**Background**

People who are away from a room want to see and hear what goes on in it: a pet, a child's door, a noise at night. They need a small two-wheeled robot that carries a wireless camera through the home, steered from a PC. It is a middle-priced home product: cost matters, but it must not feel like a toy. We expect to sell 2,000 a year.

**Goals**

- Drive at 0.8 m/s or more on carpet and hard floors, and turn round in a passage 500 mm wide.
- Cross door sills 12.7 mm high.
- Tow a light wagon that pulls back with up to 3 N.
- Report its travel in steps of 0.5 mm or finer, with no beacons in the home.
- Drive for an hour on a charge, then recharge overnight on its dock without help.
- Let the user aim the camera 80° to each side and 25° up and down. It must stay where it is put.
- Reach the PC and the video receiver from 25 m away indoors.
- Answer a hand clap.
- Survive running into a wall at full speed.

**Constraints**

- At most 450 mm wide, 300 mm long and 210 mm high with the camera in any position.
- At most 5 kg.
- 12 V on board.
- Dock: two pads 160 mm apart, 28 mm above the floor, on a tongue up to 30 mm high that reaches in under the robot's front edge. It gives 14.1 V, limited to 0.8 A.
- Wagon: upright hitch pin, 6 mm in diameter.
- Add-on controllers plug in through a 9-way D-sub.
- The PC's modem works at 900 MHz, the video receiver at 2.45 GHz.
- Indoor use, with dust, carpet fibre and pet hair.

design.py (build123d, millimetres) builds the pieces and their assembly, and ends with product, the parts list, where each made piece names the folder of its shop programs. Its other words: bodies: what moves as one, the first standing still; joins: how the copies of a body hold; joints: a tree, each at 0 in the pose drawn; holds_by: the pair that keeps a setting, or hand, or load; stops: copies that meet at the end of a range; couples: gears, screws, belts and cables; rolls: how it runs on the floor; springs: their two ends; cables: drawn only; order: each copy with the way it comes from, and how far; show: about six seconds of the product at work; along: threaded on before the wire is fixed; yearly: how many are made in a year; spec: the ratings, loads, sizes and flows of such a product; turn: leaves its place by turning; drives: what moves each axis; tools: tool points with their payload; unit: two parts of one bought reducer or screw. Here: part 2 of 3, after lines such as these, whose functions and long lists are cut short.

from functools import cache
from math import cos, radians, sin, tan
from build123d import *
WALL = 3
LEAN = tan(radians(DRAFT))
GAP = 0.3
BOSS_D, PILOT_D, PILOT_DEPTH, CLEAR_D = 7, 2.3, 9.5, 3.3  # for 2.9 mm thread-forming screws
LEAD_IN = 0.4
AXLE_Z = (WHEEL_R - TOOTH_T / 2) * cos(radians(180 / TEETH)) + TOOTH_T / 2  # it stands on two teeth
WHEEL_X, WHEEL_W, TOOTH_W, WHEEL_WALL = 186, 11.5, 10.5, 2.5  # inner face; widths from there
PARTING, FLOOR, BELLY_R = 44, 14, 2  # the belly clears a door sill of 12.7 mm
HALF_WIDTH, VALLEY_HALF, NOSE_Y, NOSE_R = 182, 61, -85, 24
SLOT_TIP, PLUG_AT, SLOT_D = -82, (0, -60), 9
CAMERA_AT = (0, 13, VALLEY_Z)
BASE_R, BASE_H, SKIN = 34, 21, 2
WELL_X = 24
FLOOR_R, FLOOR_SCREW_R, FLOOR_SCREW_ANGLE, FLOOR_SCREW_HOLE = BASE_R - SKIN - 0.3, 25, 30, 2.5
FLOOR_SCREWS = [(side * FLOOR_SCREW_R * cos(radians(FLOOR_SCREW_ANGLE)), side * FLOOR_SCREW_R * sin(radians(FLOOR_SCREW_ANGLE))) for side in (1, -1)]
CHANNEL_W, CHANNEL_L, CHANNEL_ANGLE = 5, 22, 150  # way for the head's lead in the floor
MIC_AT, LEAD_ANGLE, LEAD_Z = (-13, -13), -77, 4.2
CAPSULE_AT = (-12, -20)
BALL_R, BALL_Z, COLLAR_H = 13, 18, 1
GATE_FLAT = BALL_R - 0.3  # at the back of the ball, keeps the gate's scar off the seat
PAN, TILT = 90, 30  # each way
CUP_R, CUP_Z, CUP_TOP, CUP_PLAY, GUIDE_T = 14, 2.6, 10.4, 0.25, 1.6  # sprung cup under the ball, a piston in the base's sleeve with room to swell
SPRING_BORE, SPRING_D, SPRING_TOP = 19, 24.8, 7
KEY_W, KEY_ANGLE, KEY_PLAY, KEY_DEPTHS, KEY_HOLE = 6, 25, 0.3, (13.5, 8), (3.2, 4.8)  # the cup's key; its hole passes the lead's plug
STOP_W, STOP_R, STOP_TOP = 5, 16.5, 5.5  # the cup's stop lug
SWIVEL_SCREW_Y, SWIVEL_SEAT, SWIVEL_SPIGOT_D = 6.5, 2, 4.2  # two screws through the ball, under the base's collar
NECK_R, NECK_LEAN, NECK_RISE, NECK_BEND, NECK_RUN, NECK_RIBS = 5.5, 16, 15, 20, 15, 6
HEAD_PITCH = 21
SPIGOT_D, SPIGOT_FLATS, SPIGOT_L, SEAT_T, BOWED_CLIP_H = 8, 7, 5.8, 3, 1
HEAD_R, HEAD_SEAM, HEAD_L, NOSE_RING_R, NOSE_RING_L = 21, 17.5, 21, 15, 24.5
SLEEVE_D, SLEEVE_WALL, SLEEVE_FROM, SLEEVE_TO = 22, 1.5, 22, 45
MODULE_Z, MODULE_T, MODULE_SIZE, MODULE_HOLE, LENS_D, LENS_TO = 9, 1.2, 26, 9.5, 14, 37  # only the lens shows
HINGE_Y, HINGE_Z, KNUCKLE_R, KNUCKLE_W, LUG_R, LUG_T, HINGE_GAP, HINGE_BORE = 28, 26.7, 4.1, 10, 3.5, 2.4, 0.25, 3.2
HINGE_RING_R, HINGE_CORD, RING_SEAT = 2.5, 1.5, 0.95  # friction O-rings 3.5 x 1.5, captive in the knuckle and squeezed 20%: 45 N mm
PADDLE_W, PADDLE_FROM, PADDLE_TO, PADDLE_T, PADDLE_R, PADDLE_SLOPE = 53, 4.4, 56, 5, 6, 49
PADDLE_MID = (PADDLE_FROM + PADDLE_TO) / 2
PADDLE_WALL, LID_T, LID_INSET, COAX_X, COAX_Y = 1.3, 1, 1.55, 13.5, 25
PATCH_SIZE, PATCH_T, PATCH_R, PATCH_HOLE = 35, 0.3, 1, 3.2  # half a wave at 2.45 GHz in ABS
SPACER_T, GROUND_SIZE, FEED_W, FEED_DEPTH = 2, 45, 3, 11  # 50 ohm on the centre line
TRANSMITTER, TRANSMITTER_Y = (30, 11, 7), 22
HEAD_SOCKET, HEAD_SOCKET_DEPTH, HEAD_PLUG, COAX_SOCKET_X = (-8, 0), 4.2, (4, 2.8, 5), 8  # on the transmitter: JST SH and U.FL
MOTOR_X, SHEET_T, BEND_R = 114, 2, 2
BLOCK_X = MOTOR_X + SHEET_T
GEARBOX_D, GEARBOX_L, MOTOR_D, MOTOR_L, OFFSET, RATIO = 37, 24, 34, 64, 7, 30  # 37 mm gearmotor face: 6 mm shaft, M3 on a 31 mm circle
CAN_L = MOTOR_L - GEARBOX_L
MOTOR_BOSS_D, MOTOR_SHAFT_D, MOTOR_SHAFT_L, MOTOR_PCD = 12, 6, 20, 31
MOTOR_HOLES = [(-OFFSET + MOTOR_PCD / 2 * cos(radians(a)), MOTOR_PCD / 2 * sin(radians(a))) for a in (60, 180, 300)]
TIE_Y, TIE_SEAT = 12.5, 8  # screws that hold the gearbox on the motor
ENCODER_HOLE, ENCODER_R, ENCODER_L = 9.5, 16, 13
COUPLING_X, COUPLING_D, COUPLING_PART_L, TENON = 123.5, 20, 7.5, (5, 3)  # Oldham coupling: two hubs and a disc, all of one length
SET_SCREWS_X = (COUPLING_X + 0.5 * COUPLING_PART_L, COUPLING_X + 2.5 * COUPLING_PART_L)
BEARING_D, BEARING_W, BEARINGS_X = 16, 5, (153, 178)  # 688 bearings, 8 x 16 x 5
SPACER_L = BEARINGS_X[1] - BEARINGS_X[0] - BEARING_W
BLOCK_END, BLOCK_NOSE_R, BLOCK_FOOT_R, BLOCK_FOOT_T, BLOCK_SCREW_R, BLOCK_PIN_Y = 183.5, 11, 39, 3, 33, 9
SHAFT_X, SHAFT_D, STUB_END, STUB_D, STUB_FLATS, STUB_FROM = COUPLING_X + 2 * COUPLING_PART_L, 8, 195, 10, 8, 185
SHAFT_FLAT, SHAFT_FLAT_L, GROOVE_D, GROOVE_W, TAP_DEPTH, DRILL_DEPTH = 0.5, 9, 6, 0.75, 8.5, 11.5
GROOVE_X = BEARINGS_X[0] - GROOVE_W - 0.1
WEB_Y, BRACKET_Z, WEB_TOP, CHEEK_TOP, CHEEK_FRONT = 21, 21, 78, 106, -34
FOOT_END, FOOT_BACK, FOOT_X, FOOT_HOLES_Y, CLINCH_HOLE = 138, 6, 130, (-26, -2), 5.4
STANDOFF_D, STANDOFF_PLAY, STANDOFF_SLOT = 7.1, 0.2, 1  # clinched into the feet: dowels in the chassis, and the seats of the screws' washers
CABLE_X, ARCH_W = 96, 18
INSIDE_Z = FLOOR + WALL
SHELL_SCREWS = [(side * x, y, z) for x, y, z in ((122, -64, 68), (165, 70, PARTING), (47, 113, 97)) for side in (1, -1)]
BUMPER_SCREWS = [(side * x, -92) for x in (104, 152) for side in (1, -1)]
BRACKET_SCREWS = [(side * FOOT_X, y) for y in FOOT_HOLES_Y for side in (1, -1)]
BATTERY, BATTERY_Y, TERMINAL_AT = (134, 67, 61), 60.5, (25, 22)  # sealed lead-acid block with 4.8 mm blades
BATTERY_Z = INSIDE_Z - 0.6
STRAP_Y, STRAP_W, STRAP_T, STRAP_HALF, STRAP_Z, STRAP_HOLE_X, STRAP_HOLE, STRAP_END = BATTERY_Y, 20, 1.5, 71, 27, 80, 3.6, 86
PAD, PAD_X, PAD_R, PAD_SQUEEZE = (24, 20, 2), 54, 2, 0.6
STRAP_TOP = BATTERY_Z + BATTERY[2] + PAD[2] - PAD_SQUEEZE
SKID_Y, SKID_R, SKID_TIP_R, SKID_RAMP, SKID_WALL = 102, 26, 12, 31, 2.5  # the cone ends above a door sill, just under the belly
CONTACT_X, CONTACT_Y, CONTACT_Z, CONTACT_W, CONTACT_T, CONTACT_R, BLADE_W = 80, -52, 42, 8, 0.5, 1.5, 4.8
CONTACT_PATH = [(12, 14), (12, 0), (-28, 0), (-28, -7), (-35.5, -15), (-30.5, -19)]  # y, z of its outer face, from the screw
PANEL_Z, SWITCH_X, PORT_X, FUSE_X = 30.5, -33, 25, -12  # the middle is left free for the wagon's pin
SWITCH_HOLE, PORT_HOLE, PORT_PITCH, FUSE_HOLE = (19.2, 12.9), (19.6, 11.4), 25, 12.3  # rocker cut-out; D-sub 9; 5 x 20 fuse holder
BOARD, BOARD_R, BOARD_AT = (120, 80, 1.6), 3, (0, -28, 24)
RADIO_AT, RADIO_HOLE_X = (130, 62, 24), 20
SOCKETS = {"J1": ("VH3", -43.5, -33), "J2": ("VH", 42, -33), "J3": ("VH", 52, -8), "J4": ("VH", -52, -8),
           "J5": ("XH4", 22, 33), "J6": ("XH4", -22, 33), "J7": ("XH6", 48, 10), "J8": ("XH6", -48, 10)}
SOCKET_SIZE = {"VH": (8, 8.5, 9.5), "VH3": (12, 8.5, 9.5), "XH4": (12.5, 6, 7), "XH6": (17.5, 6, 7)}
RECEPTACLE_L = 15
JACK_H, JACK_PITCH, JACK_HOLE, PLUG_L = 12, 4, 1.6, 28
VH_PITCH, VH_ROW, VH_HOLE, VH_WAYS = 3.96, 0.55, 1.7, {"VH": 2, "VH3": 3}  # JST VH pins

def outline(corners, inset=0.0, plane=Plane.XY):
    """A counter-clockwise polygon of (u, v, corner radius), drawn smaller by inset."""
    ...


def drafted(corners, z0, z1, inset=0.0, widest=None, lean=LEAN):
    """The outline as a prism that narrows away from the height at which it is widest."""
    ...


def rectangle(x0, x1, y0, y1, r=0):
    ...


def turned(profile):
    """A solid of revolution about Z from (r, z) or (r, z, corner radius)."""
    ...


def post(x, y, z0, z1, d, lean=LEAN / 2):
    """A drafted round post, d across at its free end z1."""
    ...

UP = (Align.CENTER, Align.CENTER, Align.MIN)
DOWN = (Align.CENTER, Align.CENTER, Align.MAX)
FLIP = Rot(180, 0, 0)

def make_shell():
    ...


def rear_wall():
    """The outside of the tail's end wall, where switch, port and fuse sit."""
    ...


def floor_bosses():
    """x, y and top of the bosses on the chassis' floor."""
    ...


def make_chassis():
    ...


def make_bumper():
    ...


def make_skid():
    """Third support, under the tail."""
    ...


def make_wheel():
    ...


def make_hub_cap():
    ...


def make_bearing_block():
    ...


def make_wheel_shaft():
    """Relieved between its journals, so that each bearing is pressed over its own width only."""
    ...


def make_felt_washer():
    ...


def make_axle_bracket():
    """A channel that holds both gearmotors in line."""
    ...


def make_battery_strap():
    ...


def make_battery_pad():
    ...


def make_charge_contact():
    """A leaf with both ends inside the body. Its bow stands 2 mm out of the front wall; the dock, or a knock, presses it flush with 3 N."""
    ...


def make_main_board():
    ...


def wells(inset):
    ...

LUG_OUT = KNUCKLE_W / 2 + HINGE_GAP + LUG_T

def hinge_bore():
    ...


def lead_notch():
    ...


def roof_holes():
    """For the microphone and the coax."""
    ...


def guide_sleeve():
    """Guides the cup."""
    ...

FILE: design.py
def make_camera_base():
    top_r, under = BASE_R - LEAN * BASE_H, BASE_H - SKIN
    with BuildPart() as lugs:
        side = [(HINGE_Y - LUG_R - 0.2, under + 0.5, 0), (HINGE_Y + LUG_R + 0.2, under + 0.5, 0), (HINGE_Y + LUG_R, HINGE_Z + LUG_R, LUG_R - 0.1), (HINGE_Y - LUG_R, HINGE_Z + LUG_R, LUG_R - 0.1)]
        extrude(outline(side, plane=Plane.YZ), 12, dir=(1, 0, 0))
        add(drafted(rectangle(LUG_OUT - LUG_T, LUG_OUT, 0, 40), under, HINGE_Z + 5, -0.01 * (HINGE_Z - under), lean=0.01), mode=Mode.INTERSECT)
        chamfer([e for e in lugs.faces().sort_by(Axis.X)[0].edges() if e.center().Z > under + 1], GAP)  # leads the friction ring in
        mirror(about=Plane.YZ)
        # the nut lies with a flat on this pad
        add(drafted(rectangle(LUG_OUT - 0.5, LUG_OUT + 2, HINGE_Y - 2.2, HINGE_Y + 2.2), under + 0.5, HINGE_Z - 2.8))
    with BuildPart() as base:
        add(turned([(BASE_R - SKIN, 0), (BASE_R, 0), (top_r, BASE_H, 1.5), (BALL_R + 1.8, BASE_H), (BALL_R + 0.8, BASE_H + COLLAR_H), (BALL_R - 2, BASE_H + COLLAR_H),
                    (BALL_R - 2, under), (top_r - SKIN, under, 0.8)]))
        with Locations((0, 0, BALL_Z)):
            Sphere(BALL_R + 0.02, mode=Mode.SUBTRACT)
        add([lugs.part, guide_sleeve(), *wells(0)])
        with Locations(*FLOOR_SCREWS):  # bosses
            add(turned([(0.95 + GAP, SKIN), (2.3, SKIN), (2.47, under), (0.78, under), (0.95, SKIN + GAP)]))
        add([*wells(1.6), lead_notch()], mode=Mode.SUBTRACT)
        with Locations((WELL_X, 0), (-WELL_X, 0)):
            Cylinder(CLEAR_D / 2, 8, align=UP, mode=Mode.SUBTRACT)
        add(hinge_bore().moved(Pos(0, HINGE_Y, HINGE_Z)), mode=Mode.SUBTRACT)
        add(roof_holes(), mode=Mode.SUBTRACT)
    return base.part


FLOOR_HOLES = [(side * WELL_X, 0, CLEAR_D) for side in (1, -1)] + [(*at, FLOOR_SCREW_HOLE) for at in FLOOR_SCREWS]
CHANNEL = Rot(0, 0, CHANNEL_ANGLE)


def make_base_floor():
    """Closes the base, seats the wave spring and spreads the transmitter's heat. The head's lead lies in its slot, under cup and spring.."""
    with BuildPart() as floor:
        with BuildSketch():
            Circle(FLOOR_R)
            with Locations(CHANNEL * Pos(CHANNEL_L / 2)):
                SlotCenterToCenter(CHANNEL_L, CHANNEL_W, mode=Mode.SUBTRACT)
            for x, y, d in FLOOR_HOLES:
                with Locations((x, y)):
                    Circle(d / 2, mode=Mode.SUBTRACT)
        extrude(amount=SKIN)
    return floor.part


def sector(angle, low, high, width):
    """A wedge under the ball's centre, angle to each side in the plane of the tilt, between two depths."""
    spread = tan(radians(angle))
    with BuildPart() as wedge:
        extrude(outline([(-low * spread, -low, 0), (low * spread, -low, 0), (high * spread, -high, 0), (-high * spread, -high, 0)], plane=Plane.YZ), width / 2, both=True)
    return wedge.part


def make_swivel_cup():
    """Pans with the ball: its key ends the tilt in the ball's slot, its lug ends the pan at the base's sleeve, and its skirt bottoms on the floor.."""
    inner, outer, bottom = SPRING_BORE / 2 - 0.2, SPRING_D / 2 + 0.2, CUP_Z + 0.4
    with BuildPart() as cup:
        add(turned([(0, bottom), (5, bottom), (inner - 0.05, SPRING_TOP - 1.2), (inner, SPRING_TOP), (outer, SPRING_TOP), (outer + 0.05, CUP_Z), (CUP_R, CUP_Z),
                    (CUP_R - 0.08, CUP_TOP - LEAD_IN), (CUP_R - 0.08 - LEAD_IN, CUP_TOP), (0, CUP_TOP)]))
        with Locations((0, -STOP_R, CUP_Z)):
            Box(STOP_W, STOP_R - CUP_R + 1, STOP_TOP - CUP_Z, align=(Align.CENTER, Align.MIN, Align.MIN))
        with Locations((0, 0, BALL_Z)):
            Sphere(BALL_R, mode=Mode.SUBTRACT)
            add(sector(KEY_ANGLE, *KEY_DEPTHS, KEY_W))
        x, y = KEY_HOLE[0] / 2, KEY_HOLE[1] / 2
        add(drafted(rectangle(-x, x, -y, y, 0.5), CUP_Z, CUP_TOP, widest=CUP_TOP, lean=-2 * LEAN), mode=Mode.SUBTRACT)
    return cup.part


def neck_path():
    lean, turn = radians(NECK_LEAN), 90 - HEAD_PITCH - NECK_LEAN
    with BuildLine(Plane.YZ) as path:
        rise = Line((0, 0), (-NECK_RISE * sin(lean), NECK_RISE * cos(lean)))
        bend = JernArc(rise @ 1, rise % 1, NECK_BEND, turn)
        Line(bend @ 1, bend @ 1 + (bend % 1) * NECK_RUN)
    return path.wire()


@cache
def head_plane():
    """The back of the head, from the ball's centre; Z is the line of sight."""
    return Plane(neck_path() @ 1, x_dir=(1, 0, 0), z_dir=neck_path() % 1)


SWIVEL_SCREWS = [Plane((0, side * SWIVEL_SCREW_Y, 0), x_dir=(0, 1, 0), z_dir=(1, 0, 0)).location for side in (1, -1)]


@cache
def swivel_form(hollow):
    """Ball, ribbed neck and spigot; hollow gives the way for the lead inside them."""
    path, s = neck_path(), SPIGOT_D / 2
    with BuildPart() as swivel:
        with BuildSketch(Plane(path @ 0, x_dir=(1, 0, 0), z_dir=path % 0)):
            Circle(NECK_R - SKIN * hollow)
        sweep(path=path)
        if hollow:
            split(bisect_by=head_plane().offset(-SKIN), keep=Keep.BOTTOM)
            add(turned([(0, -SKIN), (1.6, -SKIN), (1.6, SPIGOT_L + 1), (0, SPIGOT_L + 1)]).moved(head_plane().location))
            add(sector(KEY_ANGLE + TILT, BALL_R + 1, 4, KEY_W + KEY_PLAY))
        else:
            for k in range(NECK_RIBS):
                at = (BALL_R + 3 + k * (path.length - BALL_R - 5) / (NECK_RIBS - 1)) / path.length
                with Locations(Plane(path @ at, x_dir=(1, 0, 0), z_dir=path % at)):
                    add(turned([(0, -1.5), (NECK_R - 1, -1.5), (NECK_R + 1, -0.7), (NECK_R + 1, 0.7), (NECK_R - 1, 1.5), (0, 1.5)]))
            with BuildPart(mode=Mode.PRIVATE) as spigot:
                add(turned([(0, 0), (s, 0), (s, SEAT_T - 0.3), (GROOVE_D / 2, SEAT_T - 0.3), (GROOVE_D / 2, SEAT_T + BOWED_CLIP_H), (s, SEAT_T + BOWED_CLIP_H), (s, SPIGOT_L - LEAD_IN), (s - LEAD_IN, SPIGOT_L), (0, SPIGOT_L)]))
                Box(SPIGOT_FLATS, 20, 20, mode=Mode.INTERSECT)
            add(spigot.part.moved(head_plane().location))
        Sphere(BALL_R - SKIN * hollow, rotation=(0, 90, 0))
    return swivel.part


def swivel_wells(grow=0.0):
    """Room for the screws' heads in the left half."""
    return [post(0, 0, BALL_R + 1, SWIVEL_SEAT - grow, 4.5 + 2 * grow).moved(place) for place in SWIVEL_SCREWS]


def swivel_half(side):
    """Two spigots round the screws keep the halves of the ball true to each other; the head holds the neck's end together."""
    spigot = SWIVEL_SPIGOT_D / 2
    with BuildPart() as posts:
        add([post(0, 0, side * BALL_R, 0, 7 if side > 0 else 6).moved(place) for place in SWIVEL_SCREWS])
        Sphere(BALL_R - SKIN / 2, mode=Mode.INTERSECT)
    with BuildPart() as half:
        add(swivel_form(False))
        add(swivel_form(True), mode=Mode.SUBTRACT)
        split(bisect_by=Plane.YZ, keep=Keep.TOP if side > 0 else Keep.BOTTOM)
        split(bisect_by=Plane.XZ.offset(-GATE_FLAT), keep=Keep.TOP)
        add(posts.part)
        if side > 0:
            add(swivel_wells(), mode=Mode.SUBTRACT)
            with Locations(*SWIVEL_SCREWS):
                add(turned([(0, -1), (spigot - 0.2, -1), (spigot, -0.7), (spigot, 0), (0, 0)]))
                Cylinder(1.25, 2 * SWIVEL_SEAT + 1, mode=Mode.SUBTRACT)
        else:
            with Locations(*SWIVEL_SCREWS):
                add(turned([(0, -8.5), (0.83, -8.5), (0.92, -1.2), (spigot + 0.03, -1.2), (spigot + 0.03, 0), (0, 0)]), mode=Mode.SUBTRACT)
    return half.part


def make_swivel_left():
    return swivel_half(1)


def make_swivel_right():
    return swivel_half(-1)


MODULE_SCREWS = [(MODULE_HOLE, MODULE_HOLE), (-MODULE_HOLE, -MODULE_HOLE)]


def head_towers(inset):
    return [post(x, y, 1 - inset, MODULE_Z - inset * 1.4, 7.4 - 2 * inset) for x, y in MODULE_SCREWS]


def make_head_back():
    r = HEAD_R - LEAN * HEAD_SEAM
    with BuildPart() as back:
        add(turned([(0, 0), (r, 0, 5.5), (HEAD_R, HEAD_SEAM), (HEAD_R - SKIN, HEAD_SEAM), (r - SKIN, SKIN, 3.5), (7, SKIN), (6.5, SEAT_T), (0, SEAT_T)]))
        add(head_towers(0))
        add(head_towers(1.4), mode=Mode.SUBTRACT)
        with BuildSketch():
            Circle(SPIGOT_D / 2 + 0.1)
            Rectangle(SPIGOT_FLATS + 0.2, 20, mode=Mode.INTERSECT)
            with Locations(*MODULE_SCREWS):
                Circle(1.25)
        extrude(amount=MODULE_Z, mode=Mode.SUBTRACT)
    return back.part


def make_head_front():
    lip, under, bore, seat = HEAD_R - SKIN - 0.2, HEAD_L - SKIN, LENS_D / 2 + GAP, SLEEVE_D / 2 + 0.15
    with BuildPart() as front:
        add(turned([(bore, SLEEVE_FROM - SKIN), (NOSE_RING_R - 2.5, SLEEVE_FROM - SKIN), (NOSE_RING_R - 1.5, under), (lip - 1.4, under), (lip - 1.3, HEAD_SEAM - 2.5),
                    (lip - LEAD_IN, HEAD_SEAM - 2.5), (lip, HEAD_SEAM - 2), (lip, HEAD_SEAM), (HEAD_R, HEAD_SEAM), (HEAD_R - 0.2, HEAD_L, 2), (NOSE_RING_R, HEAD_L),
                    (NOSE_RING_R - 1, NOSE_RING_L, 1.2), (seat + GAP, NOSE_RING_L), (seat, NOSE_RING_L - GAP), (seat, SLEEVE_FROM), (bore, SLEEVE_FROM)]))
        for x, y in MODULE_SCREWS:  # bosses
            add(post(x, y, HEAD_L - 0.5, MODULE_Z + MODULE_T, 4.6))
            with Locations((x, y, MODULE_Z + MODULE_T)):
                Cone(0.92, 0.83, 8.5, align=UP, mode=Mode.SUBTRACT)
    return front.part


def make_lens_sleeve():
    with BuildPart() as sleeve:
        Cylinder(SLEEVE_D / 2, SLEEVE_TO - SLEEVE_FROM, align=UP)
        Hole(SLEEVE_D / 2 - SLEEVE_WALL)
    return sleeve.part


PADDLE_PLAN = rectangle(-PADDLE_W / 2, PADDLE_W / 2, PADDLE_FROM, PADDLE_TO, PADDLE_R)
LID_Z = LID_T - PADDLE_T


def coax_notch():
    return drafted(rectangle(COAX_X - 1.2, COAX_X + 1.2, PADDLE_FROM - 1, PADDLE_FROM + 4), -PADDLE_T, -PADDLE_WALL)


def ring_seats():
    """Pockets in the knuckle's ends."""
    seat = turned([(0, 0), (HINGE_RING_R + HINGE_CORD / 2, 0), (HINGE_RING_R + HINGE_CORD / 2, RING_SEAT), (0, RING_SEAT)])
    return [seat.moved(Rot(0, side * 90, 0) * Pos(0, 0, KNUCKLE_W / 2 - RING_SEAT)) for side in (1, -1)]


def make_paddle():
    """Origin on the hinge, the face in Z = 0."""
    with BuildPart() as paddle:
        add(drafted(PADDLE_PLAN, -PADDLE_T, 0, widest=0))
        Cylinder(KNUCKLE_R, KNUCKLE_W, rotation=(0, 90, 0))
        with Locations((0, (PADDLE_FROM + 1) / 2, 0)):
            Box(KNUCKLE_W, PADDLE_FROM + 1, 3, align=DOWN)
        add([hinge_bore(), *ring_seats()], mode=Mode.SUBTRACT)
        # room for the patch and the lid
        add([drafted(PADDLE_PLAN, -PADDLE_T, LID_Z, 1.3), drafted(PADDLE_PLAN, LID_Z, -PADDLE_WALL, 2.3), coax_notch()], mode=Mode.SUBTRACT)
        add(post(0, PADDLE_MID, -PADDLE_WALL, LID_Z, 2.8))
        add(turned([(0, 0), (2.8, 0), (2.5, 1.6, 1.2), (0, 1.6)]).moved(Pos(0, PADDLE_MID)))
    return paddle.part


def make_paddle_lid():
    """Back of the paddle."""
    with BuildPart() as lid:
        extrude(outline(PADDLE_PLAN, LID_INSET), LID_T, dir=(0, 0, 1))
    return lid.part


def square(size):
    return rectangle(-size / 2, size / 2, -size / 2, size / 2, PATCH_R)


# The coax's core is soldered to the patch at the end of a notch on its centre line, its braid to the ground plate below
FEED_Y = FEED_DEPTH - PATCH_SIZE / 2
PATCH_PLAN = [square(PATCH_SIZE)[0], *[(side * FEED_W / 2, y, 0) for side, y in ((-1, -PATCH_SIZE / 2), (-1, FEED_Y), (1, FEED_Y), (1, -PATCH_SIZE / 2))], *square(PATCH_SIZE)[1:]]


def antenna_layer(plan, thickness):
    with BuildPart() as layer:
        extrude(outline(plan), thickness, dir=(0, 0, 1))
        Hole(PATCH_HOLE / 2)
    return layer.part


def make_antenna_patch():
    """2.4 GHz radiator."""
    return antenna_layer(PATCH_PLAN, PATCH_T)


def make_antenna_spacer():
    """Dielectric."""
    return antenna_layer(PATCH_PLAN, SPACER_T)


def make_antenna_ground():
    """Ground plate."""
    return antenna_layer(square(GROUND_SIZE), PATCH_T)




def pan_screw(d, length, head_d, head_h, point=0.0):
    """Cross-recessed pan head; point: the length of a thread-forming tip."""
    tip = [(0.1 * d, -length), (d / 2, point - length)] if point else [(0.38 * d, -length), (d / 2, 0.12 * d - length)]
    with BuildPart() as screw:
        add(turned([(0, -length), *tip, (d / 2, 0), (head_d / 2, 0), (head_d / 2, 0.45 * head_h), (0.32 * head_d, head_h), (0, head_h)]))
        with Locations(Pos(0, 0, head_h), Pos(0, 0, head_h) * Rot(0, 0, 90)):
            Box(0.5 * head_d, 0.12 * head_d, 0.55 * head_h, align=DOWN, mode=Mode.SUBTRACT)
    return screw.part


def socket_screw(profile, top, across, depth):
    with BuildPart() as screw:
        add(turned(profile))
        with BuildSketch(Plane.XY.offset(top)):
            RegularPolygon(across / 2, 6, major_radius=False)
        extrude(amount=-depth, mode=Mode.SUBTRACT)
    return screw.part


def make_button_screw():
    return socket_screw([(0, -8), (1.55, -8), (2, -7.5), (2, 0), (3.8, 0), (3.8, 0.4), (3.2, 1.3), (1.6, 2.2), (0, 2.2)], 2.2, 2.5, 1.4)


def make_set_screw():
    return socket_screw([(0, -5), (1.55, -5), (2, -4.5), (2, 0), (0, 0)], 0, 2, 2)


def ring(bore, outside, height):
    with BuildPart() as part:
        Cylinder(outside / 2, height, align=UP)
        Hole(bore / 2)
    return part.part


def hex_nut(bore, across, height, collar=0.0):
    with BuildPart() as nut:
        with BuildSketch():
            RegularPolygon(across / 2, 6, major_radius=False)
        extrude(amount=height)
        if collar:
            Cylinder(0.46 * across, height + collar, align=UP)
        Hole(bore / 2)
    return nut.part


def make_clinch_nut():
    return turned([(2, -0.9), (CLINCH_HOLE / 2, -0.9), (CLINCH_HOLE / 2, 0), (3.95, 0), (3.95, 2), (2, 2)])


def make_standoff():
    """Origin in the sheet's far face."""
    return turned([(2, 0), (STANDOFF_D / 2, 0), (STANDOFF_D / 2, SHEET_T + WALL), (2, SHEET_T + WALL)])


def coupling_hub(bore, tenon):
    """Hub of an Oldham coupling, from its outer face; tenon: the tenon's angle to the set screw."""
    r, b, c = COUPLING_D / 2, bore / 2, LEAD_IN
    with BuildPart() as hub:
        add(turned([(b + c, 0), (r - c, 0), (r, c), (r, COUPLING_PART_L + TENON[1]), (b, COUPLING_PART_L + TENON[1]), (b, c)]))
        with Locations(Pos(0, 0, COUPLING_PART_L) * Rot(0, 0, tenon)), GridLocations(TENON[0] + r, 0, 2, 1):
            Box(r, COUPLING_D, TENON[1], align=UP, mode=Mode.SUBTRACT)
        with Locations((0, 0, COUPLING_PART_L / 2)):
            Cylinder(2, r, rotation=(-90, 0, 0), align=UP, mode=Mode.SUBTRACT)
    return hub.part


def make_coupling_disc():
    with BuildPart() as disc:
        add(ring(8, COUPLING_D, COUPLING_PART_L))
        Box(TENON[0], COUPLING_D, TENON[1] + 0.1, align=UP, mode=Mode.SUBTRACT)
        with Locations((0, 0, COUPLING_PART_L)):
            Box(COUPLING_D, TENON[0], TENON[1] + 0.1, align=DOWN, mode=Mode.SUBTRACT)
    return disc.part


def make_outer_ring():
    return turned([(5.35, 0.3), (7, 0.3), (7, 0), (8, 0), (8, 5), (7, 5), (7, 4.7), (5.35, 4.7)])


def e_ring(height):
    with BuildPart() as clip:
        add(ring(GROOVE_D, 12, height))
        with Locations((0, -5, 0)):
            Box(5.26, 10, 4, mode=Mode.SUBTRACT)
    return clip.part


def make_hinge_ring():
    with BuildPart() as o_ring:
        Torus(HINGE_RING_R, HINGE_CORD / 2)
    return o_ring.part


def receptacle(blade):
    """Insulated 4.8 mm receptacle for a blade of that thickness; its mouth at Z = 0, its wire at the top."""
    with BuildPart() as part:
        Box(3.4, 7.2, RECEPTACLE_L, align=UP)
        fillet(part.edges().filter_by(Axis.Z), 1)
        Box(blade - 0.04, BLADE_W, 6.5, align=UP, mode=Mode.SUBTRACT)
    return part.part


def make_gearbox_output(play=0.0):
    with BuildPart() as output:
        r = MOTOR_SHAFT_D / 2 + play
        add(turned([(0, -14 - play), (9.5 + play, -14 - play), (9.5 + play, play - 9), (r, play - 9), (r, MOTOR_SHAFT_L - LEAD_IN), (r - LEAD_IN, MOTOR_SHAFT_L), (0, MOTOR_SHAFT_L)]))
        if not play:
            with Locations((0, r - SHAFT_FLAT + 1, MOTOR_SHAFT_L)):
                Box(MOTOR_SHAFT_D, 2, 12, align=DOWN, mode=Mode.SUBTRACT)
    return output.part


def make_gearbox():
    """Origin on the output shaft, in the mounting face."""
    with BuildPart() as gearbox:
        add(turned([(6.55, -GEARBOX_L), (GEARBOX_D / 2, -GEARBOX_L, 0.8), (GEARBOX_D / 2, 0, 0.8), (0, 0), (0, -14.5), (3.7, -14.5), (3.7, 2.5 - GEARBOX_L), (6.55, 2.5 - GEARBOX_L)]).moved(Pos(-OFFSET)))
        add(turned([(0, 0), (MOTOR_BOSS_D / 2, 0), (MOTOR_BOSS_D / 2, 5.5), (MOTOR_BOSS_D / 2 - 0.5, 6), (0, 6)]))
        add(make_gearbox_output(0.05), mode=Mode.SUBTRACT)
        with Locations(*MOTOR_HOLES):
            Cylinder(1.5, 5.5, align=DOWN, mode=Mode.SUBTRACT)
        with Locations((-OFFSET, TIE_Y), (-OFFSET, -TIE_Y)):
            CounterBoreHole(1.6, 3, TIE_SEAT)
    return gearbox.part


def make_motor_rotor(play=0.0):
    """Origin in the motor's front face."""
    r, armature = 1.5 + play, 10.5 + 10 * play
    return turned([(0, -CAN_L - 9), (r, -CAN_L - 9), (r, 6 - CAN_L - play), (armature, 6 - CAN_L - play), (armature, play - 7), (r, play - 7), (r, 9), (0, 9)])


def make_motor():
    with BuildPart() as motor:
        add(turned([(0, -CAN_L), (MOTOR_D / 2, -CAN_L, 1), (MOTOR_D / 2, 0, 1), (6.5, 0), (6.5, 2), (0, 2)]))
        with Locations((-MOTOR_D / 2, 0, 6 - CAN_L)):  # terminal block
            Box(6, 9, 7)
        add(make_motor_rotor(0.05), mode=Mode.SUBTRACT)
        with Locations((0, TIE_Y), (0, -TIE_Y)):
            Cylinder(1.5, 5.5, align=DOWN, mode=Mode.SUBTRACT)
        with Locations((ENCODER_HOLE, 0, -CAN_L), (-ENCODER_HOLE, 0, -CAN_L)):
            Cylinder(1, 4, align=UP, mode=Mode.SUBTRACT)
    return motor.part


def make_encoder_base():
    """Carrier with its board, sensor fork and socket; Z points away from the motor."""
    with BuildPart() as base:
        add(turned([(4, 0), (ENCODER_R - 0.6, 0), (ENCODER_R - 0.6, 1.3), (ENCODER_R, 1.3), (ENCODER_R, 2.4), (ENCODER_R - 0.8, 3.2), (ENCODER_R - 2, 3.2), (ENCODER_R - 2, 2), (4, 2)]))
        with Locations((11, 0, 2)):
            Box(5, 6, 3.6, align=UP)
        with Locations((-13.5, 0, 2)):
            Box(4, 10, 3.6, align=UP)
        with Locations((0, ENCODER_HOLE, 2), (0, -ENCODER_HOLE, 2)):
            Hole(1.1)
    return base.part


def make_encoder_disc():
    return turned([(1.495, 4), (3.5, 4), (3.5, 6.2), (12, 6.2), (12, 6.8), (3.5, 6.8), (3.5, 9), (1.495, 9)])


def make_encoder_cover():
    r = ENCODER_R + 0.05
    with BuildPart() as cover:
        add(turned([(r - 0.1, 0), (r + 1, 0), (r + 1, ENCODER_L, 1), (0, ENCODER_L), (0, ENCODER_L - 1.2), (r, ENCODER_L - 1.2), (r, 1.25), (r - 0.5, 1.25), (r - 0.5, 0.9)]))
        with Locations((-r, 0, 0)):
            Box(6, 11, 6.5, align=UP, mode=Mode.SUBTRACT)
    return cover.part


def make_battery():
    with BuildPart() as battery:
        Box(*BATTERY, align=UP)
        fillet(battery.edges().filter_by(Axis.Z), 3)
        chamfer(battery.faces().sort_by(Axis.Z)[0].edges(), 0.8)
        with Locations(*[(side * TERMINAL_AT[0], TERMINAL_AT[1], BATTERY[2]) for side in (1, -1)]):
            Box(2, BLADE_W, 3, align=UP)
            with Locations((0, 0, 3)):
                Box(14, BLADE_W, 0.8, align=UP)
    return battery.part


def make_main_switch():
    with BuildPart() as switch:
        Box(21, 15, 2, align=UP)
        Box(SWITCH_HOLE[0] - 0.2, SWITCH_HOLE[1] - 0.2, 11, align=DOWN)
        extrude(outline([(-8.3, 2, 0), (8.3, 2, 0), (8.3, 5, 0), (-8.3, 3, 0)], plane=Plane.XZ), 5, both=True)
        with Locations((3.5, 0, -11), (-3.5, 0, -11)):
            Box(0.8, BLADE_W, 6, align=DOWN)
        for side in (1, -1):  # barbs
            x = side * (SWITCH_HOLE[0] / 2 - 0.1)
            extrude(outline([(x, -WALL + 0.15, 0), (x, -8, 0), (x + side * 0.6, -WALL - 0.15, 0)][::side], plane=Plane.XZ), 3, both=True)
    return switch.part


def make_fuse_holder():
    with BuildPart() as holder:
        add(turned([(0, -21), (5, -21), (5, -11), (6, -11), (6, 0), (7.5, 0), (7.5, 2), (5.5, 2), (5.5, 4.5, 0.8), (0, 4.5)]))
        with Locations((2.5, 0, -21), (-2.5, 0, -21)):
            Box(0.5, BLADE_W, 5, align=DOWN)
        with Locations((0, 0, 4.5)):
            Box(7, 1, 1.2, align=DOWN, mode=Mode.SUBTRACT)
    return holder.part


def make_port():
    """D-sub 9 socket; its flange lies on the outside of the wall, so that a plug seats fully."""
    with BuildPart() as port:
        Box(30.8, 12.5, 1, align=DOWN)
        Box(18, 10, 8, align=DOWN)
        extrude(outline([(-7, -4, 2.4), (7, -4, 2.4), (8.4, 4, 2.4), (-8.4, 4, 2.4)]), 6, dir=(0, 0, 1))
        with GridLocations(PORT_PITCH, 0, 2, 1):
            Cylinder(1.55, 1, align=DOWN, mode=Mode.SUBTRACT)
        with Locations(*[(2.77 * (k - (n - 1) / 2), y, 6) for n, y in ((5, 1.42), (4, -1.42)) for k in range(n)]):
            Cylinder(0.55, 5, align=DOWN, mode=Mode.SUBTRACT)
    return port.part


def make_jack_post():
    with BuildPart() as part:
        add(hex_nut(3, 4.8, 4.8))
        add(turned([(0, -8), (1.15, -8), (1.5, -7.6), (1.5, 0.8), (0, 0.8)]))
    return part.part


def make_radio():
    with BuildPart() as radio:
        Box(2 * RADIO_HOLE_X + 8, 28, 1.6, align=UP)
        Box(26, 20, 6.5, align=UP)
        with Locations((-2, -12, 0)):
            Box(16, 4, 8, align=UP)
        with Locations((RADIO_HOLE_X, 0, 1.6), (-RADIO_HOLE_X, 0, 1.6)):
            Hole(1.6)
    return radio.part


def make_socket(kind):
    w, d, h = SOCKET_SIZE[kind]
    with BuildPart() as socket:
        Box(w, d, h, align=UP)
        if kind in VH_WAYS:
            with Locations((0, VH_ROW)), GridLocations(VH_PITCH, 0, VH_WAYS[kind], 1):
                Box(1.1, 1.1, 3, align=DOWN)
        with Locations((0, 0, 2)):
            Box(w - 1.6, d - 1.6, h, align=UP, mode=Mode.SUBTRACT)
            with Locations((0, d / 2, 0)):
                Box(1.5, 2, h, align=UP, mode=Mode.SUBTRACT)
    return socket.part


def make_plug(kind):
    w, d, h = SOCKET_SIZE[kind]
    with BuildPart() as plug:
        Box(w - 1.57, d - 1.57, h + 0.5, align=UP)
        with Locations((0, d / 2 - 0.8, 0)):  # key
            Box(1.4, 1.6, h + 0.5, align=UP)
    return plug.part


def make_camera_socket():
    with BuildPart() as socket:
        Box(8, 8, JACK_H, align=UP)
        with GridLocations(JACK_PITCH, 0, 2, 1):
            Box(0.4, 1.2, 3, align=DOWN)
        with Locations((0, 0, JACK_H)):
            Hole(1.75, 9)
    return socket.part


def make_camera_plug():
    """3.5 x 1.3 barrel plug; its sleeve shows in the bumper's slot."""
    return turned([(0, -8.5), (1.4, -8.5), (1.76, -8), (1.76, 0), (3.5, 0), (3.5, PLUG_L - 4, 2), (1.8, PLUG_L), (0, PLUG_L)])


def make_lead_grommet():
    """Grips the camera's lead in the notch of the base; X points outward from the base's axis."""
    with BuildPart() as grommet:
        with Locations((BASE_R + 2, 0, 0)):
            Box(4, 12, 7.5, align=UP)
        fillet(grommet.faces().sort_by(Axis.Z)[-1].edges(), 1.5)
        with Locations((BASE_R - SKIN / 2, 0, 0)):
            Box(SKIN + 0.2, 6, 6.5, align=UP)
        with Locations((BASE_R - SKIN - 1.1, 0, SKIN)):
            Box(1.6, 9, 5.5, align=UP)
        with Locations((BASE_R - SKIN - 0.3, 0, SKIN)):
            Box(1, 6, 4.5, align=UP)
        with Locations((BASE_R, 0, LEAD_Z)):
            Cylinder(1.6, 12, rotation=(0, 90, 0), mode=Mode.SUBTRACT)
    return grommet.part


def make_camera_module():
    """Board, M12 lens holder and lens; the lens shows through the sleeve."""
    lens = LENS_TO - MODULE_Z
    with BuildPart() as module:
        with BuildSketch():
            RectangleRounded(MODULE_SIZE, MODULE_SIZE, 3)
            with GridLocations(2 * MODULE_HOLE, 2 * MODULE_HOLE, 2, 2):
                Circle(1.2, mode=Mode.SUBTRACT)
        extrude(amount=MODULE_T)
        Box(LENS_D, LENS_D, 6, align=UP)
        add(turned([(0, 6), (6, 6), (6, 16), (LENS_D / 2, 16), (LENS_D / 2, lens, 0.6), (5.5, lens), (3, lens - 2), (0, lens - 1.2)]))
        Box(7, 4, 2, align=DOWN)
    return module.part


def make_transmitter():
    with BuildPart() as transmitter:
        Box(*TRANSMITTER, align=UP)
        fillet(transmitter.edges().filter_by(Axis.Z), 1.5)
        with Locations((*HEAD_SOCKET, TRANSMITTER[2])):
            Box(HEAD_PLUG[0] - 0.03, HEAD_PLUG[1] - 0.03, HEAD_SOCKET_DEPTH, align=DOWN, mode=Mode.SUBTRACT)
        with Locations((COAX_SOCKET_X, 0, TRANSMITTER[2])):
            Cylinder(1, 1.2, align=UP)
    return transmitter.part


def make_head_plug():
    with BuildPart() as plug:
        Box(*HEAD_PLUG, align=UP)
    return plug.part


def make_coax_plug():
    """Its cable leaves along -X."""
    with BuildPart() as plug:
        Cylinder(1.4, 2.2, align=UP)
        with Locations((-2, 0, 0.8)):
            Box(3, 1.6, 1.4, align=UP)
        Cylinder(0.985, 1.2, align=UP, mode=Mode.SUBTRACT)
    return plug.part


def make_microphone():
    return turned([(0, 0), (3, 0), (3, 5, 0.4), (0, 5)])


# ---------------------------------------------------------------- places

BODY = Rot(0, 0, -90)
SIDES = (Rot(0, 0, 0), Rot(0, 0, 180))


def along_axle(x, up=0.0, across=0.0):
    """A place on each drive, the near one first."""
    return [side * Plane((x, 0, AXLE_Z), x_dir=(0, 0, 1), z_dir=(1, 0, 0)).location * Pos(up, across) for side in SIDES]


CAMERA = Pos(CAMERA_AT)
BALL = CAMERA * Pos(0, 0, BALL_Z)
HEAD = BALL * head_plane().location
HINGE = CAMERA * Pos(0, HINGE_Y, HINGE_Z)
PADDLE = HINGE * Rot(PADDLE_SLOPE, 0, 0)
REAR = rear_wall().location
BOARD_TOP = Pos(BOARD_AT) * Pos(0, 0, BOARD[2])

ENCODERS = [place * FLIP * Rot(0, 0, turn) for place, turn in zip(along_axle(MOTOR_X - MOTOR_L, -OFFSET), (90, -90))]
BATTERY_BLADES = [Pos(side * (TERMINAL_AT[0] + 1.2), BATTERY_Y + TERMINAL_AT[1], BATTERY_Z + BATTERY[2] + 3.4) * Rot(0, side * 90, 0) for side in (1, -1)]
SWITCH_BLADES = [REAR * Pos(SWITCH_X + side * 3.5, 0, -11.2) * FLIP for side in (1, -1)]
CONTACT_BLADES = [Pos(side * CONTACT_X, CONTACT_Y + CONTACT_PATH[0][0] + CONTACT_T / 2, CONTACT_Z + CONTACT_T + CONTACT_PATH[0][1] - 6) * Rot(0, 0, 90) for side in (1, -1)]
TRANSMITTER_TOP = CAMERA * Pos(0, TRANSMITTER_Y, SKIN + TRANSMITTER[2])


def sockets(kind, lift=0.0):
    return [BOARD_TOP * Pos(x, y, lift) for k, x, y in SOCKETS.values() if k == kind]


if __name__ == "__main__":
    shell, chassis, bumper, skid = make_shell(), make_chassis(), make_bumper(), make_skid()
    wheel, hub_cap, bearing_block, wheel_shaft = make_wheel(), make_hub_cap(), make_bearing_block(), make_wheel_shaft()
    coupling, coupling_disc, shaft_hub = coupling_hub(MOTOR_SHAFT_D + 0.02, 0), make_coupling_disc(), coupling_hub(SHAFT_D, 90)
    felt_washer, axle_bracket, battery_strap, battery_pad = make_felt_washer(), make_axle_bracket(), make_battery_strap(), make_battery_pad()
    charge_contact, main_board = make_charge_contact(), make_main_board()
    camera_base, base_floor, swivel_left, swivel_right = make_camera_base(), make_base_floor(), make_swivel_left(), make_swivel_right()
    head_back, head_front, lens_sleeve = make_head_back(), make_head_front(), make_lens_sleeve()
    paddle, paddle_lid, swivel_cup = make_paddle(), make_paddle_lid(), make_swivel_cup()
    antenna_patch, antenna_spacer, antenna_ground = make_antenna_patch(), make_antenna_spacer(), make_antenna_ground()
    motor, motor_rotor, gearbox, gearbox_output, gearbox_pinion = make_motor(), make_motor_rotor(), make_gearbox(), make_gearbox_output(), ring(2.99, 7, 6.4)
    encoder_base, encoder_disc, encoder_cover = make_encoder_base(), make_encoder_disc(), make_encoder_cover()
    inner_ring, outer_ring, bearing_spacer, e_clip = ring(SHAFT_D, 10.6, BEARING_W), make_outer_ring(), ring(SHAFT_D + 0.1, 10.5, SPACER_L), e_ring(0.7)
    battery, main_switch, fuse_holder, fuse_nut, port, radio = make_battery(), make_main_switch(), make_fuse_holder(), hex_nut(12, 14, 3), make_port(), make_radio()
    power_socket, encoder_socket, signal_socket = make_socket("VH"), make_socket("XH4"), make_socket("XH6")
    power_plug, encoder_plug, signal_plug = make_plug("VH"), make_plug("XH4"), make_plug("XH6")
    battery_socket, battery_plug, head_plug, coax_plug = make_socket("VH3"), make_plug("VH3"), make_head_plug(), make_coax_plug()
    camera_socket, camera_plug, lead_grommet = make_camera_socket(), make_camera_plug(), make_lead_grommet()
    camera_module, transmitter, microphone, head_clip = make_camera_module(), make_transmitter(), make_microphone(), e_ring(BOWED_CLIP_H)
    wave_spring, thick_receptacle, thin_receptacle = ring(SPRING_BORE, SPRING_D, SPRING_TOP - SKIN), receptacle(0.8), receptacle(CONTACT_T)
    case_screw, camera_screw = pan_screw(2.9, 9.5, 5.5, 2.4, 2.3), pan_screw(2.9, 13, 5.5, 2.4, 2.3)
    head_screw, encoder_screw = pan_screw(2.2, 9.5, 4.2, 1.8, 1.8), pan_screw(2, 5, 4, 1.6)
    motor_screw, long_screw, jack_post, port_nut = pan_screw(3, 6, 5.6, 2.4), pan_screw(3, 20, 5.6, 2.4), make_jack_post(), hex_nut(3, 5.5, 2.4)
    button_screw, set_screw, clinch_nut, standoff, foot_washer = make_button_screw(), make_set_screw(), make_clinch_nut(), make_standoff(), ring(4.3, 12, 1)
    wheel_washer, hinge_ring, hinge_nut = ring(4.3, 9, 0.8), make_hinge_ring(), hex_nut(3, 5.5, 2.4, 1.6)
    board_bosses, radio_bosses, strap_bosses = floor_bosses()

    assembly = Compound(children=[
        BODY * chassis,  # Chassis-1
        BODY * shell,  # Shell-1
        BODY * bumper,  # Bumper-1
        BODY * Location((0, SKID_Y, 0)) * skid,  # Skid-1
        BODY * Location((0, SKID_Y, INSIDE_Z)) * case_screw,  # Skid screw-1
        *[BODY * Pos(x, y, z - WALL) * FLIP * case_screw for x, y, z in SHELL_SCREWS],  # Shell screw
        *[BODY * Pos(x, y, PARTING - WALL) * FLIP * case_screw for x, y in BUMPER_SCREWS],  # Bumper screw
        BODY * axle_bracket,  # Axle bracket-1
        *[BODY * Pos(x, y, BRACKET_Z + SHEET_T) * FLIP * standoff for x, y in BRACKET_SCREWS],  # Foot nut
        *[BODY * Pos(x, y, BRACKET_Z - WALL) * FLIP * foot_washer for x, y in BRACKET_SCREWS],  # Foot washer
        *[BODY * Pos(x, y, BRACKET_Z - WALL - 1) * FLIP * button_screw for x, y in BRACKET_SCREWS],  # Foot screw
        *[BODY * place * motor for place in along_axle(MOTOR_X - GEARBOX_L, -OFFSET)],  # Motor
        *[BODY * place * motor_rotor for place in along_axle(MOTOR_X - GEARBOX_L, -OFFSET)],  # Motor rotor
        *[BODY * place * gearbox for place in along_axle(MOTOR_X)],  # Gearbox
        *[BODY * place * gearbox_output for place in along_axle(MOTOR_X)],  # Gearbox output
        *[BODY * place * gearbox_pinion for place in along_axle(MOTOR_X - GEARBOX_L + 3, -OFFSET)],  # Gearbox pinion
        *[BODY * place * Pos(0, y) * long_screw for place in along_axle(MOTOR_X - TIE_SEAT, -OFFSET) for y in (TIE_Y, -TIE_Y)],  # Gearbox screw
        *[BODY * place * Pos(at) * motor_screw for place in along_axle(BLOCK_X) for at in MOTOR_HOLES],  # Motor screw
        *[BODY * place * encoder_base for place in ENCODERS],  # Encoder base
        *[BODY * place * Pos(0, y, 2) * encoder_screw for place in ENCODERS for y in (ENCODER_HOLE, -ENCODER_HOLE)],  # Encoder screw
        *[BODY * place * encoder_disc for place in ENCODERS],  # Encoder disc
        *[BODY * place * encoder_cover for place in ENCODERS],  # Encoder cover
        *[BODY * place * coupling for place in along_axle(COUPLING_X)],  # Coupling
        *[BODY * place * coupling_disc for place in along_axle(COUPLING_X + COUPLING_PART_L)],  # Coupling disc
        *[BODY * place * Rot(0, 180, 0) * shaft_hub for place in along_axle(COUPLING_X + 3 * COUPLING_PART_L)],  # Coupling hub
        *[BODY * place * Rot(-90, 0, 0) * set_screw for place in along_axle(SET_SCREWS_X[0], 0, MOTOR_SHAFT_D / 2 - SHAFT_FLAT + 5)],  # Motor set screw
        *[BODY * place * Rot(-90, 0, 0) * set_screw for place in along_axle(SET_SCREWS_X[1], 0, SHAFT_D / 2 - SHAFT_FLAT + 5)],  # Shaft set screw
        *[BODY * place * bearing_block for place in along_axle(BLOCK_X)],  # Bearing block
        *[BODY * place * Pos(up) * FLIP * clinch_nut for place in along_axle(MOTOR_X) for up in (BLOCK_SCREW_R, -BLOCK_SCREW_R)],  # Block nut
        *[BODY * place * Pos(up) * button_screw for place in along_axle(BLOCK_X + BLOCK_FOOT_T) for up in (BLOCK_SCREW_R, -BLOCK_SCREW_R)],  # Block screw
        *[BODY * place * Pos(0, 0, x) * outer_ring for place in along_axle(0) for x in BEARINGS_X],  # Bearing outer ring
        *[BODY * place * Pos(0, 0, x) * inner_ring for place in along_axle(0) for x in BEARINGS_X],  # Bearing inner ring
        *[BODY * place * wheel_shaft for place in along_axle(SHAFT_X)],  # Wheel shaft
        *[BODY * place * bearing_spacer for place in along_axle(BEARINGS_X[0] + BEARING_W)],  # Bearing spacer
        *[BODY * place * e_clip for place in along_axle(GROOVE_X + 0.05)],  # Retaining ring
        *[BODY * place * felt_washer for place in along_axle(BLOCK_END)],  # Felt washer
        *[BODY * place * wheel for place in along_axle(WHEEL_X)],  # Wheel
        *[BODY * place * wheel_washer for place in along_axle(WHEEL_X + WHEEL_W)],  # Wheel washer
        *[BODY * place * button_screw for place in along_axle(WHEEL_X + WHEEL_W + 0.8)],  # Wheel screw
        *[BODY * place * hub_cap for place in along_axle(WHEEL_X)],  # Hub cap
        BODY * Location((0, BATTERY_Y, BATTERY_Z)) * battery,  # Battery-1
        *[BODY * Pos(side * PAD_X, STRAP_Y, STRAP_TOP - PAD[2]) * battery_pad for side in (1, -1)],  # Battery pad
        *[BODY * place * thick_receptacle for place in BATTERY_BLADES],  # Battery receptacle
        BODY * Location((0, STRAP_Y, 0)) * battery_strap,  # Battery strap-1
        *[BODY * Pos(x, y, z + STRAP_T) * case_screw for x, y, z in strap_bosses],  # Strap screw
        *[BODY * Pos(side * CONTACT_X, CONTACT_Y, CONTACT_Z + CONTACT_T) * charge_contact for side in (1, -1)],  # Charge contact
        *[BODY * Pos(side * CONTACT_X, CONTACT_Y, CONTACT_Z + CONTACT_T) * case_screw for side in (1, -1)],  # Contact screw
        *[BODY * place * thin_receptacle for place in CONTACT_BLADES],  # Contact receptacle
        BODY * REAR * Location((SWITCH_X, 0, 0)) * main_switch,  # Main switch-1
        *[BODY * place * thick_receptacle for place in SWITCH_BLADES],  # Switch receptacle
        BODY * REAR * Location((FUSE_X, 0, 0)) * fuse_holder,  # Fuse holder-1
        BODY * REAR * Location((FUSE_X, 0, -WALL - 3)) * fuse_nut,  # Fuse holder nut-1
        BODY * REAR * Location((PORT_X, 0, 1)) * port,  # Expansion port-1
        *[BODY * REAR * Pos(PORT_X + side * PORT_PITCH / 2, 0, 1) * jack_post for side in (1, -1)],  # Jack post
        *[BODY * REAR * Pos(PORT_X + side * PORT_PITCH / 2, 0, -WALL - 2.4) * port_nut for side in (1, -1)],  # Port nut
        BODY * Location(BOARD_AT) * main_board,  # Main board-1
        *[BODY * Pos(x, y, z + BOARD[2]) * case_screw for x, y, z in board_bosses],  # Board screw
        *[BODY * place * battery_socket for place in sockets("VH3")],  # Battery socket
        *[BODY * place * battery_plug for place in sockets("VH3", 2)],  # Battery plug
        *[BODY * place * power_socket for place in sockets("VH")],  # Power socket
        *[BODY * place * power_plug for place in sockets("VH", 2)],  # Power plug
        *[BODY * place * encoder_socket for place in sockets("XH4")],  # Encoder socket
        *[BODY * place * encoder_plug for place in sockets("XH4", 2)],  # Encoder plug
        *[BODY * place * signal_socket for place in sockets("XH6")],  # Signal socket
        *[BODY * place * signal_plug for place in sockets("XH6", 2)],  # Signal plug
        BODY * Location((*PLUG_AT, BOARD_AT[2] + BOARD[2])) * camera_socket,  # Camera socket-1
        BODY * Location((*PLUG_AT, BOARD_AT[2] + BOARD[2] + JACK_H)) * camera_plug,  # Camera plug-1
        BODY * Location(RADIO_AT) * radio,  # Radio-1
        *[BODY * Pos(x, y, z + 1.6) * case_screw for x, y, z in radio_bosses],  # Radio screw
        BODY * CAMERA * base_floor,  # Base floor-1
        *[BODY * CAMERA * Pos(at) * FLIP * head_screw for at in FLOOR_SCREWS],  # Floor screw
        BODY * CAMERA * camera_base,  # Camera base-1
        *[BODY * CAMERA * Pos(side * WELL_X, 0, SKIN + 2.4) * camera_screw for side in (1, -1)],  # Camera screw
        BODY * CAMERA * Rot(0, 0, LEAD_ANGLE) * lead_grommet,  # Lead grommet-1
        BODY * CAMERA * Location((0, TRANSMITTER_Y, SKIN)) * transmitter,  # Video transmitter-1
        BODY * TRANSMITTER_TOP * Location((*HEAD_SOCKET, -HEAD_SOCKET_DEPTH)) * head_plug,  # Head plug-1
        BODY * TRANSMITTER_TOP * Location((COAX_SOCKET_X, 0, 0)) * coax_plug,  # Coax plug-1
        BODY * CAMERA * Location((*CAPSULE_AT, SKIN)) * microphone,  # Microphone-1
        BODY * CAMERA * Location((0, 0, SKIN)) * wave_spring,  # Wave spring-1
        BODY * CAMERA * swivel_cup,  # Swivel cup-1
        BODY * BALL * swivel_left,  # Swivel left-1
        BODY * BALL * swivel_right,  # Swivel right-1
        *[BODY * BALL * place * Pos(0, 0, SWIVEL_SEAT) * head_screw for place in SWIVEL_SCREWS],  # Swivel screw
        BODY * HEAD * head_back,  # Head back-1
        BODY * HEAD * Location((0, 0, SEAT_T)) * head_clip,  # Head clip-1
        BODY * HEAD * Location((0, 0, MODULE_Z)) * camera_module,  # Camera module-1
        BODY * HEAD * head_front,  # Head front-1
        *[BODY * HEAD * Pos(x, y, MODULE_Z - 2) * FLIP * head_screw for x, y in MODULE_SCREWS],  # Head screw
        BODY * HEAD * Location((0, 0, SLEEVE_FROM)) * lens_sleeve,  # Lens sleeve-1
        BODY * PADDLE * paddle,  # Paddle-1
        BODY * PADDLE * Location((0, PADDLE_MID, -PADDLE_WALL - PATCH_T)) * antenna_patch,  # Antenna patch-1
        BODY * PADDLE * Location((0, PADDLE_MID, -PADDLE_WALL - PATCH_T - SPACER_T)) * antenna_spacer,  # Antenna spacer-1
        BODY * PADDLE * Location((0, PADDLE_MID, -PADDLE_WALL - 2 * PATCH_T - SPACER_T)) * antenna_ground,  # Antenna ground-1
        BODY * PADDLE * Location((0, 0, -PADDLE_T)) * paddle_lid,  # Paddle lid-1
        *[BODY * HINGE * Rot(0, side * 90, 0) * Pos(0, 0, (KNUCKLE_W + HINGE_GAP - RING_SEAT) / 2) * hinge_ring for side in (1, -1)],  # Hinge ring
        BODY * HINGE * Rot(0, -90, 0) * Location((0, 0, LUG_OUT)) * long_screw,  # Hinge screw-1
        BODY * HINGE * Rot(0, 90, 0) * Location((0, 0, LUG_OUT), (0, 0, 30)) * hinge_nut,  # Hinge nut-1
    ])


# ---------------------------------------------------------------- wiring


def world(*point):
    """A point or direction of the body, in the room."""
    return [round(v, 4) for v in (BODY * Pos(*point)).position]


def lead(d, finish, *corners):
    """A cable through corners, each bent round; a corner is a point on the frame, or (body, point)."""
    bodies, points = zip(*[(c[0], Vector(c[1])) if isinstance(c, tuple) and isinstance(c[0], str) else ("frame", Vector(c)) for c in corners])
    runs = [b - a for a, b in zip(points, points[1:])]
    ways = [run.normalized() for run in runs]
    through = [(bodies[0], points[0], ways[0])]
    for k in range(1, len(runs)):
        room = [runs[j].length * (0.95 if j in (0, len(runs) - 1) else 0.48) for j in (k - 1, k)]
        reach = min(max(4 * d * tan(radians(ways[k - 1].get_angle(ways[k])) / 2), 2 * d), *room)
        through += [(bodies[k], points[k] - ways[k - 1] * reach, ways[k - 1]), (bodies[k], points[k] + ways[k] * reach, ways[k])]
    through.append((bodies[-1], points[-1], ways[-1]))
    return {"d": d, "finish": finish, "through": [[body, world(at), world(way)] for body, at, way in through]}


def spot(place, x=0.0, y=0.0, z=0.0):
    return (place * Pos(x, y, z)).position


def plug(name, dx=0.0, above=0.0):
    """Where a wire enters the plug in that socket of the main board."""
    kind, x, y = SOCKETS[name]
    return spot(BOARD_TOP, x + dx, y, SOCKET_SIZE[kind][2] + 2.5 + above)


def wiring():
    red, black, grey = "red plastic", "black plastic", "grey plastic"
    blade_x, blade_y, blade_z = spot(BATTERY_BLADES[0], z=RECEPTACLE_L)
    behind, motor_z, low = 98.5, AXLE_Z - OFFSET, INSIDE_Z + 4
    fuse_in, fuse_out = spot(REAR, FUSE_X + 2.5, 0, -26), spot(REAR, FUSE_X - 2.5, 0, -26)
    switch_in, switch_out = [spot(place, z=RECEPTACLE_L) for place in SWITCH_BLADES]
    port_pins = spot(REAR, PORT_X, 0, -7)
    under = PARTING - 1.4  # the leads to J1 and J2 pass under the shell's rim

    def to_j1(x, dx, dy):
        """From the run along the floor, under the far contact, to a pin of J1."""
        pin = plug("J1", dx)
        return [(x, pin.Y + dy, low + 4), (-VALLEY_HALF - 5, pin.Y + dy, under), (pin.X, pin.Y, under), pin]

    cables = [
        lead(1.6, red, (blade_x, blade_y, blade_z), (49, blade_y, blade_z), (49, behind - 1, blade_z), (fuse_in.X, behind - 1, 50), (fuse_in.X, behind - 1, fuse_in.Z), fuse_in),
        lead(1.6, red, fuse_out, (fuse_out.X, behind - 1, fuse_out.Z), (switch_in.X, behind - 1, switch_in.Z), switch_in),
        lead(1.6, red, switch_out, (switch_out.X, behind, switch_out.Z), (-76, behind, switch_out.Z), (-CABLE_X + 1, 76, low), (-CABLE_X + 1, -24, low), *to_j1(-CABLE_X + 1, -VH_PITCH, 0)),
        lead(1.6, black, (-blade_x, blade_y, blade_z), (-76, blade_y, blade_z), (-78, blade_y, 33), (-CABLE_X + 4, 74, low), (-CABLE_X + 4, -24, low), *to_j1(-CABLE_X + 4, 0, 3.5)),
        # the charging wire joins the battery between fuse and switch
        lead(1.4, "yellow plastic", fuse_out, (fuse_out.X, behind - 1, fuse_out.Z + 1), (fuse_out.X - 8, behind - 1, 34), (-76, behind - 1, 34), (-CABLE_X + 3, 76, low + 3), (-CABLE_X + 3, -24, low + 3),
             *to_j1(-CABLE_X + 3, VH_PITCH, -4)),
        lead(3, grey, port_pins, (PORT_X, 101.5, port_pins.Z), (-22, 101.5, 39.5), (-76, 101.5, 39.5), (-CABLE_X - 3, 76, 25), (-CABLE_X - 3, plug("J8").Y, 25),
             (-72, plug("J8").Y - 2, 46), plug("J8", 0, 11), plug("J8")),
        lead(3, grey, spot(Pos(RADIO_AT), -2, -14, 5), spot(Pos(RADIO_AT), -2, -26, 5), (CABLE_X, 36, 29), (CABLE_X, plug("J7").Y, 27), (72, plug("J7").Y - 2, 46), plug("J7", 0, 11), plug("J7")),
        lead(1.2, black, spot(Pos(RADIO_AT), 8, 0, 6.5), spot(Pos(RADIO_AT), 8, 0, 20), (138, 32, 44), (134, 30, 95)),
    ]
    for side, motor, encoder, place, blade in zip((1, -1), ("J3", "J4"), ("J5", "J6"), ENCODERS, CONTACT_BLADES):
        x, z = side * (MOTOR_X - MOTOR_L + 6), motor_z - MOTOR_D / 2 - 1.5
        for dx, colour in ((-2, red), (2, black)):
            cables.append(lead(1.6, colour, (x + dx, -4.5, z), (x + dx, -12, z - 2), (x + dx, -24, z - 2), plug(motor, dx, 14) + Vector(0, 12, 0), plug(motor, dx, 14), plug(motor, dx)))
        start = spot(place, -15.5, 0, 3.8)
        cables.append(lead(2.6, grey, start, (start.X, -28, motor_z), (plug(encoder).X, -28, motor_z - 6), plug(encoder, 0, 16), plug(encoder)))
        tip = spot(blade, z=RECEPTACLE_L)
        bridge = [(side * 68, tip.Y, tip.Z + 7), (side * 68, tip.Y - 3, under)] + ([] if side > 0 else [(-50, -50, under), (20, -50, under)])
        cables.append(lead(1.4, black if side > 0 else red, tip, tip + Vector(0, 0, 7), *bridge, plug("J2", 2 * side, under - plug("J2").Z), plug("J2", 2 * side)))
    # the camera's twin lead, outside from the grommet to the plug in the bumper's slot
    grommet, plug_top = CAMERA * Rot(0, 0, LEAD_ANGLE), BOARD_AT[2] + BOARD[2] + JACK_H + PLUG_L
    for dy, outside in ((-0.75, [(5, -42, 83), (1, -54, 71), (*PLUG_AT, plug_top)]),
                        (0.75, [(10, -42, 83), (15, -52, 71), (12, -60, 62), (3.5, PLUG_AT[1], 60.5)])):
        inside = [spot(CAMERA, 13, TRANSMITTER_Y - TRANSMITTER[1] / 2, 7.5 + dy), spot(CAMERA, 17.5, 6, 8 + dy), spot(CAMERA, 17.5, -8, 8 + dy), spot(CAMERA, 11 + dy, -15, 7 + dy), spot(grommet, 24, dy, LEAD_Z)]
        cables.append(lead(1.4, black, *inside, spot(grommet, BASE_R + 9, dy, LEAD_Z), *outside))
    neck = [("camera head", spot(BALL, *(neck_path() @ at))) for at in (0.85, 0.65, 0.45, 0.25)]
    # the head's lead and the coax each have a loop of 50 mm and more, so that they are plugged in with the floor held beside the base
    channel, top = CAMERA * CHANNEL, TRANSMITTER_TOP
    run_y = PADDLE_MID - PATCH_SIZE / 2 - 3.5
    cables += [
        lead(1.2, grey, ("camera head", spot(HEAD, 0, 0, MODULE_Z - 2)), *neck, ("camera head", spot(BALL)), spot(CAMERA, 0, 0, 0.9), spot(channel, CHANNEL_L, 0, 0.9), spot(channel, CHANNEL_L, 0, 9),
             spot(CAMERA, -17.5, 4, 10), spot(CAMERA, -17.5, -7, 10), spot(CAMERA, -16, -15, 10), spot(CAMERA, -16, -15, 17), spot(CAMERA, -17.5, -7, 17), spot(CAMERA, -17.5, 8, 17),
             spot(top, *HEAD_SOCKET, 8), spot(top, *HEAD_SOCKET, HEAD_PLUG[2] - HEAD_SOCKET_DEPTH)),
        lead(1.1, black, ("antenna", spot(PADDLE, 0, PADDLE_MID + FEED_Y, -2.6)), ("antenna", spot(PADDLE, 0, run_y, -2.6)), ("antenna", spot(PADDLE, COAX_X, run_y, -2.6)),
             ("antenna", spot(PADDLE, COAX_X, 1.5, -2.6)), spot(CAMERA, COAX_X, COAX_Y, BASE_H + 1), spot(CAMERA, COAX_X, COAX_Y, 15), spot(top, 4, 5, 5), spot(top, -15, 3.5, 3),
             spot(top, -15, -3.5, 1.5), spot(top, -3, -3.5, 1.5), spot(top, 1, 0, 1.5), spot(top, COAX_SOCKET_X - 3.5, 0, 1.5)),
    ]
    for dz, colour in ((-0.5, red), (0.5, black)):
        x, y, z = *CAPSULE_AT, 6.5 + dz
        cables.append(lead(0.8, colour, spot(CAMERA, x - 1.5, y + 2.6, z), spot(CAMERA, -17.7, -8, z + 0.5), spot(CAMERA, -17.7, 6, z + 0.5), spot(CAMERA, -12, TRANSMITTER_Y - TRANSMITTER[1] / 2, z)))
    return cables


# ---------------------------------------------------------------- product


def made(folder, material, finish, **more):
    return {"folder": folder, "material": material, "finish": finish, **more}
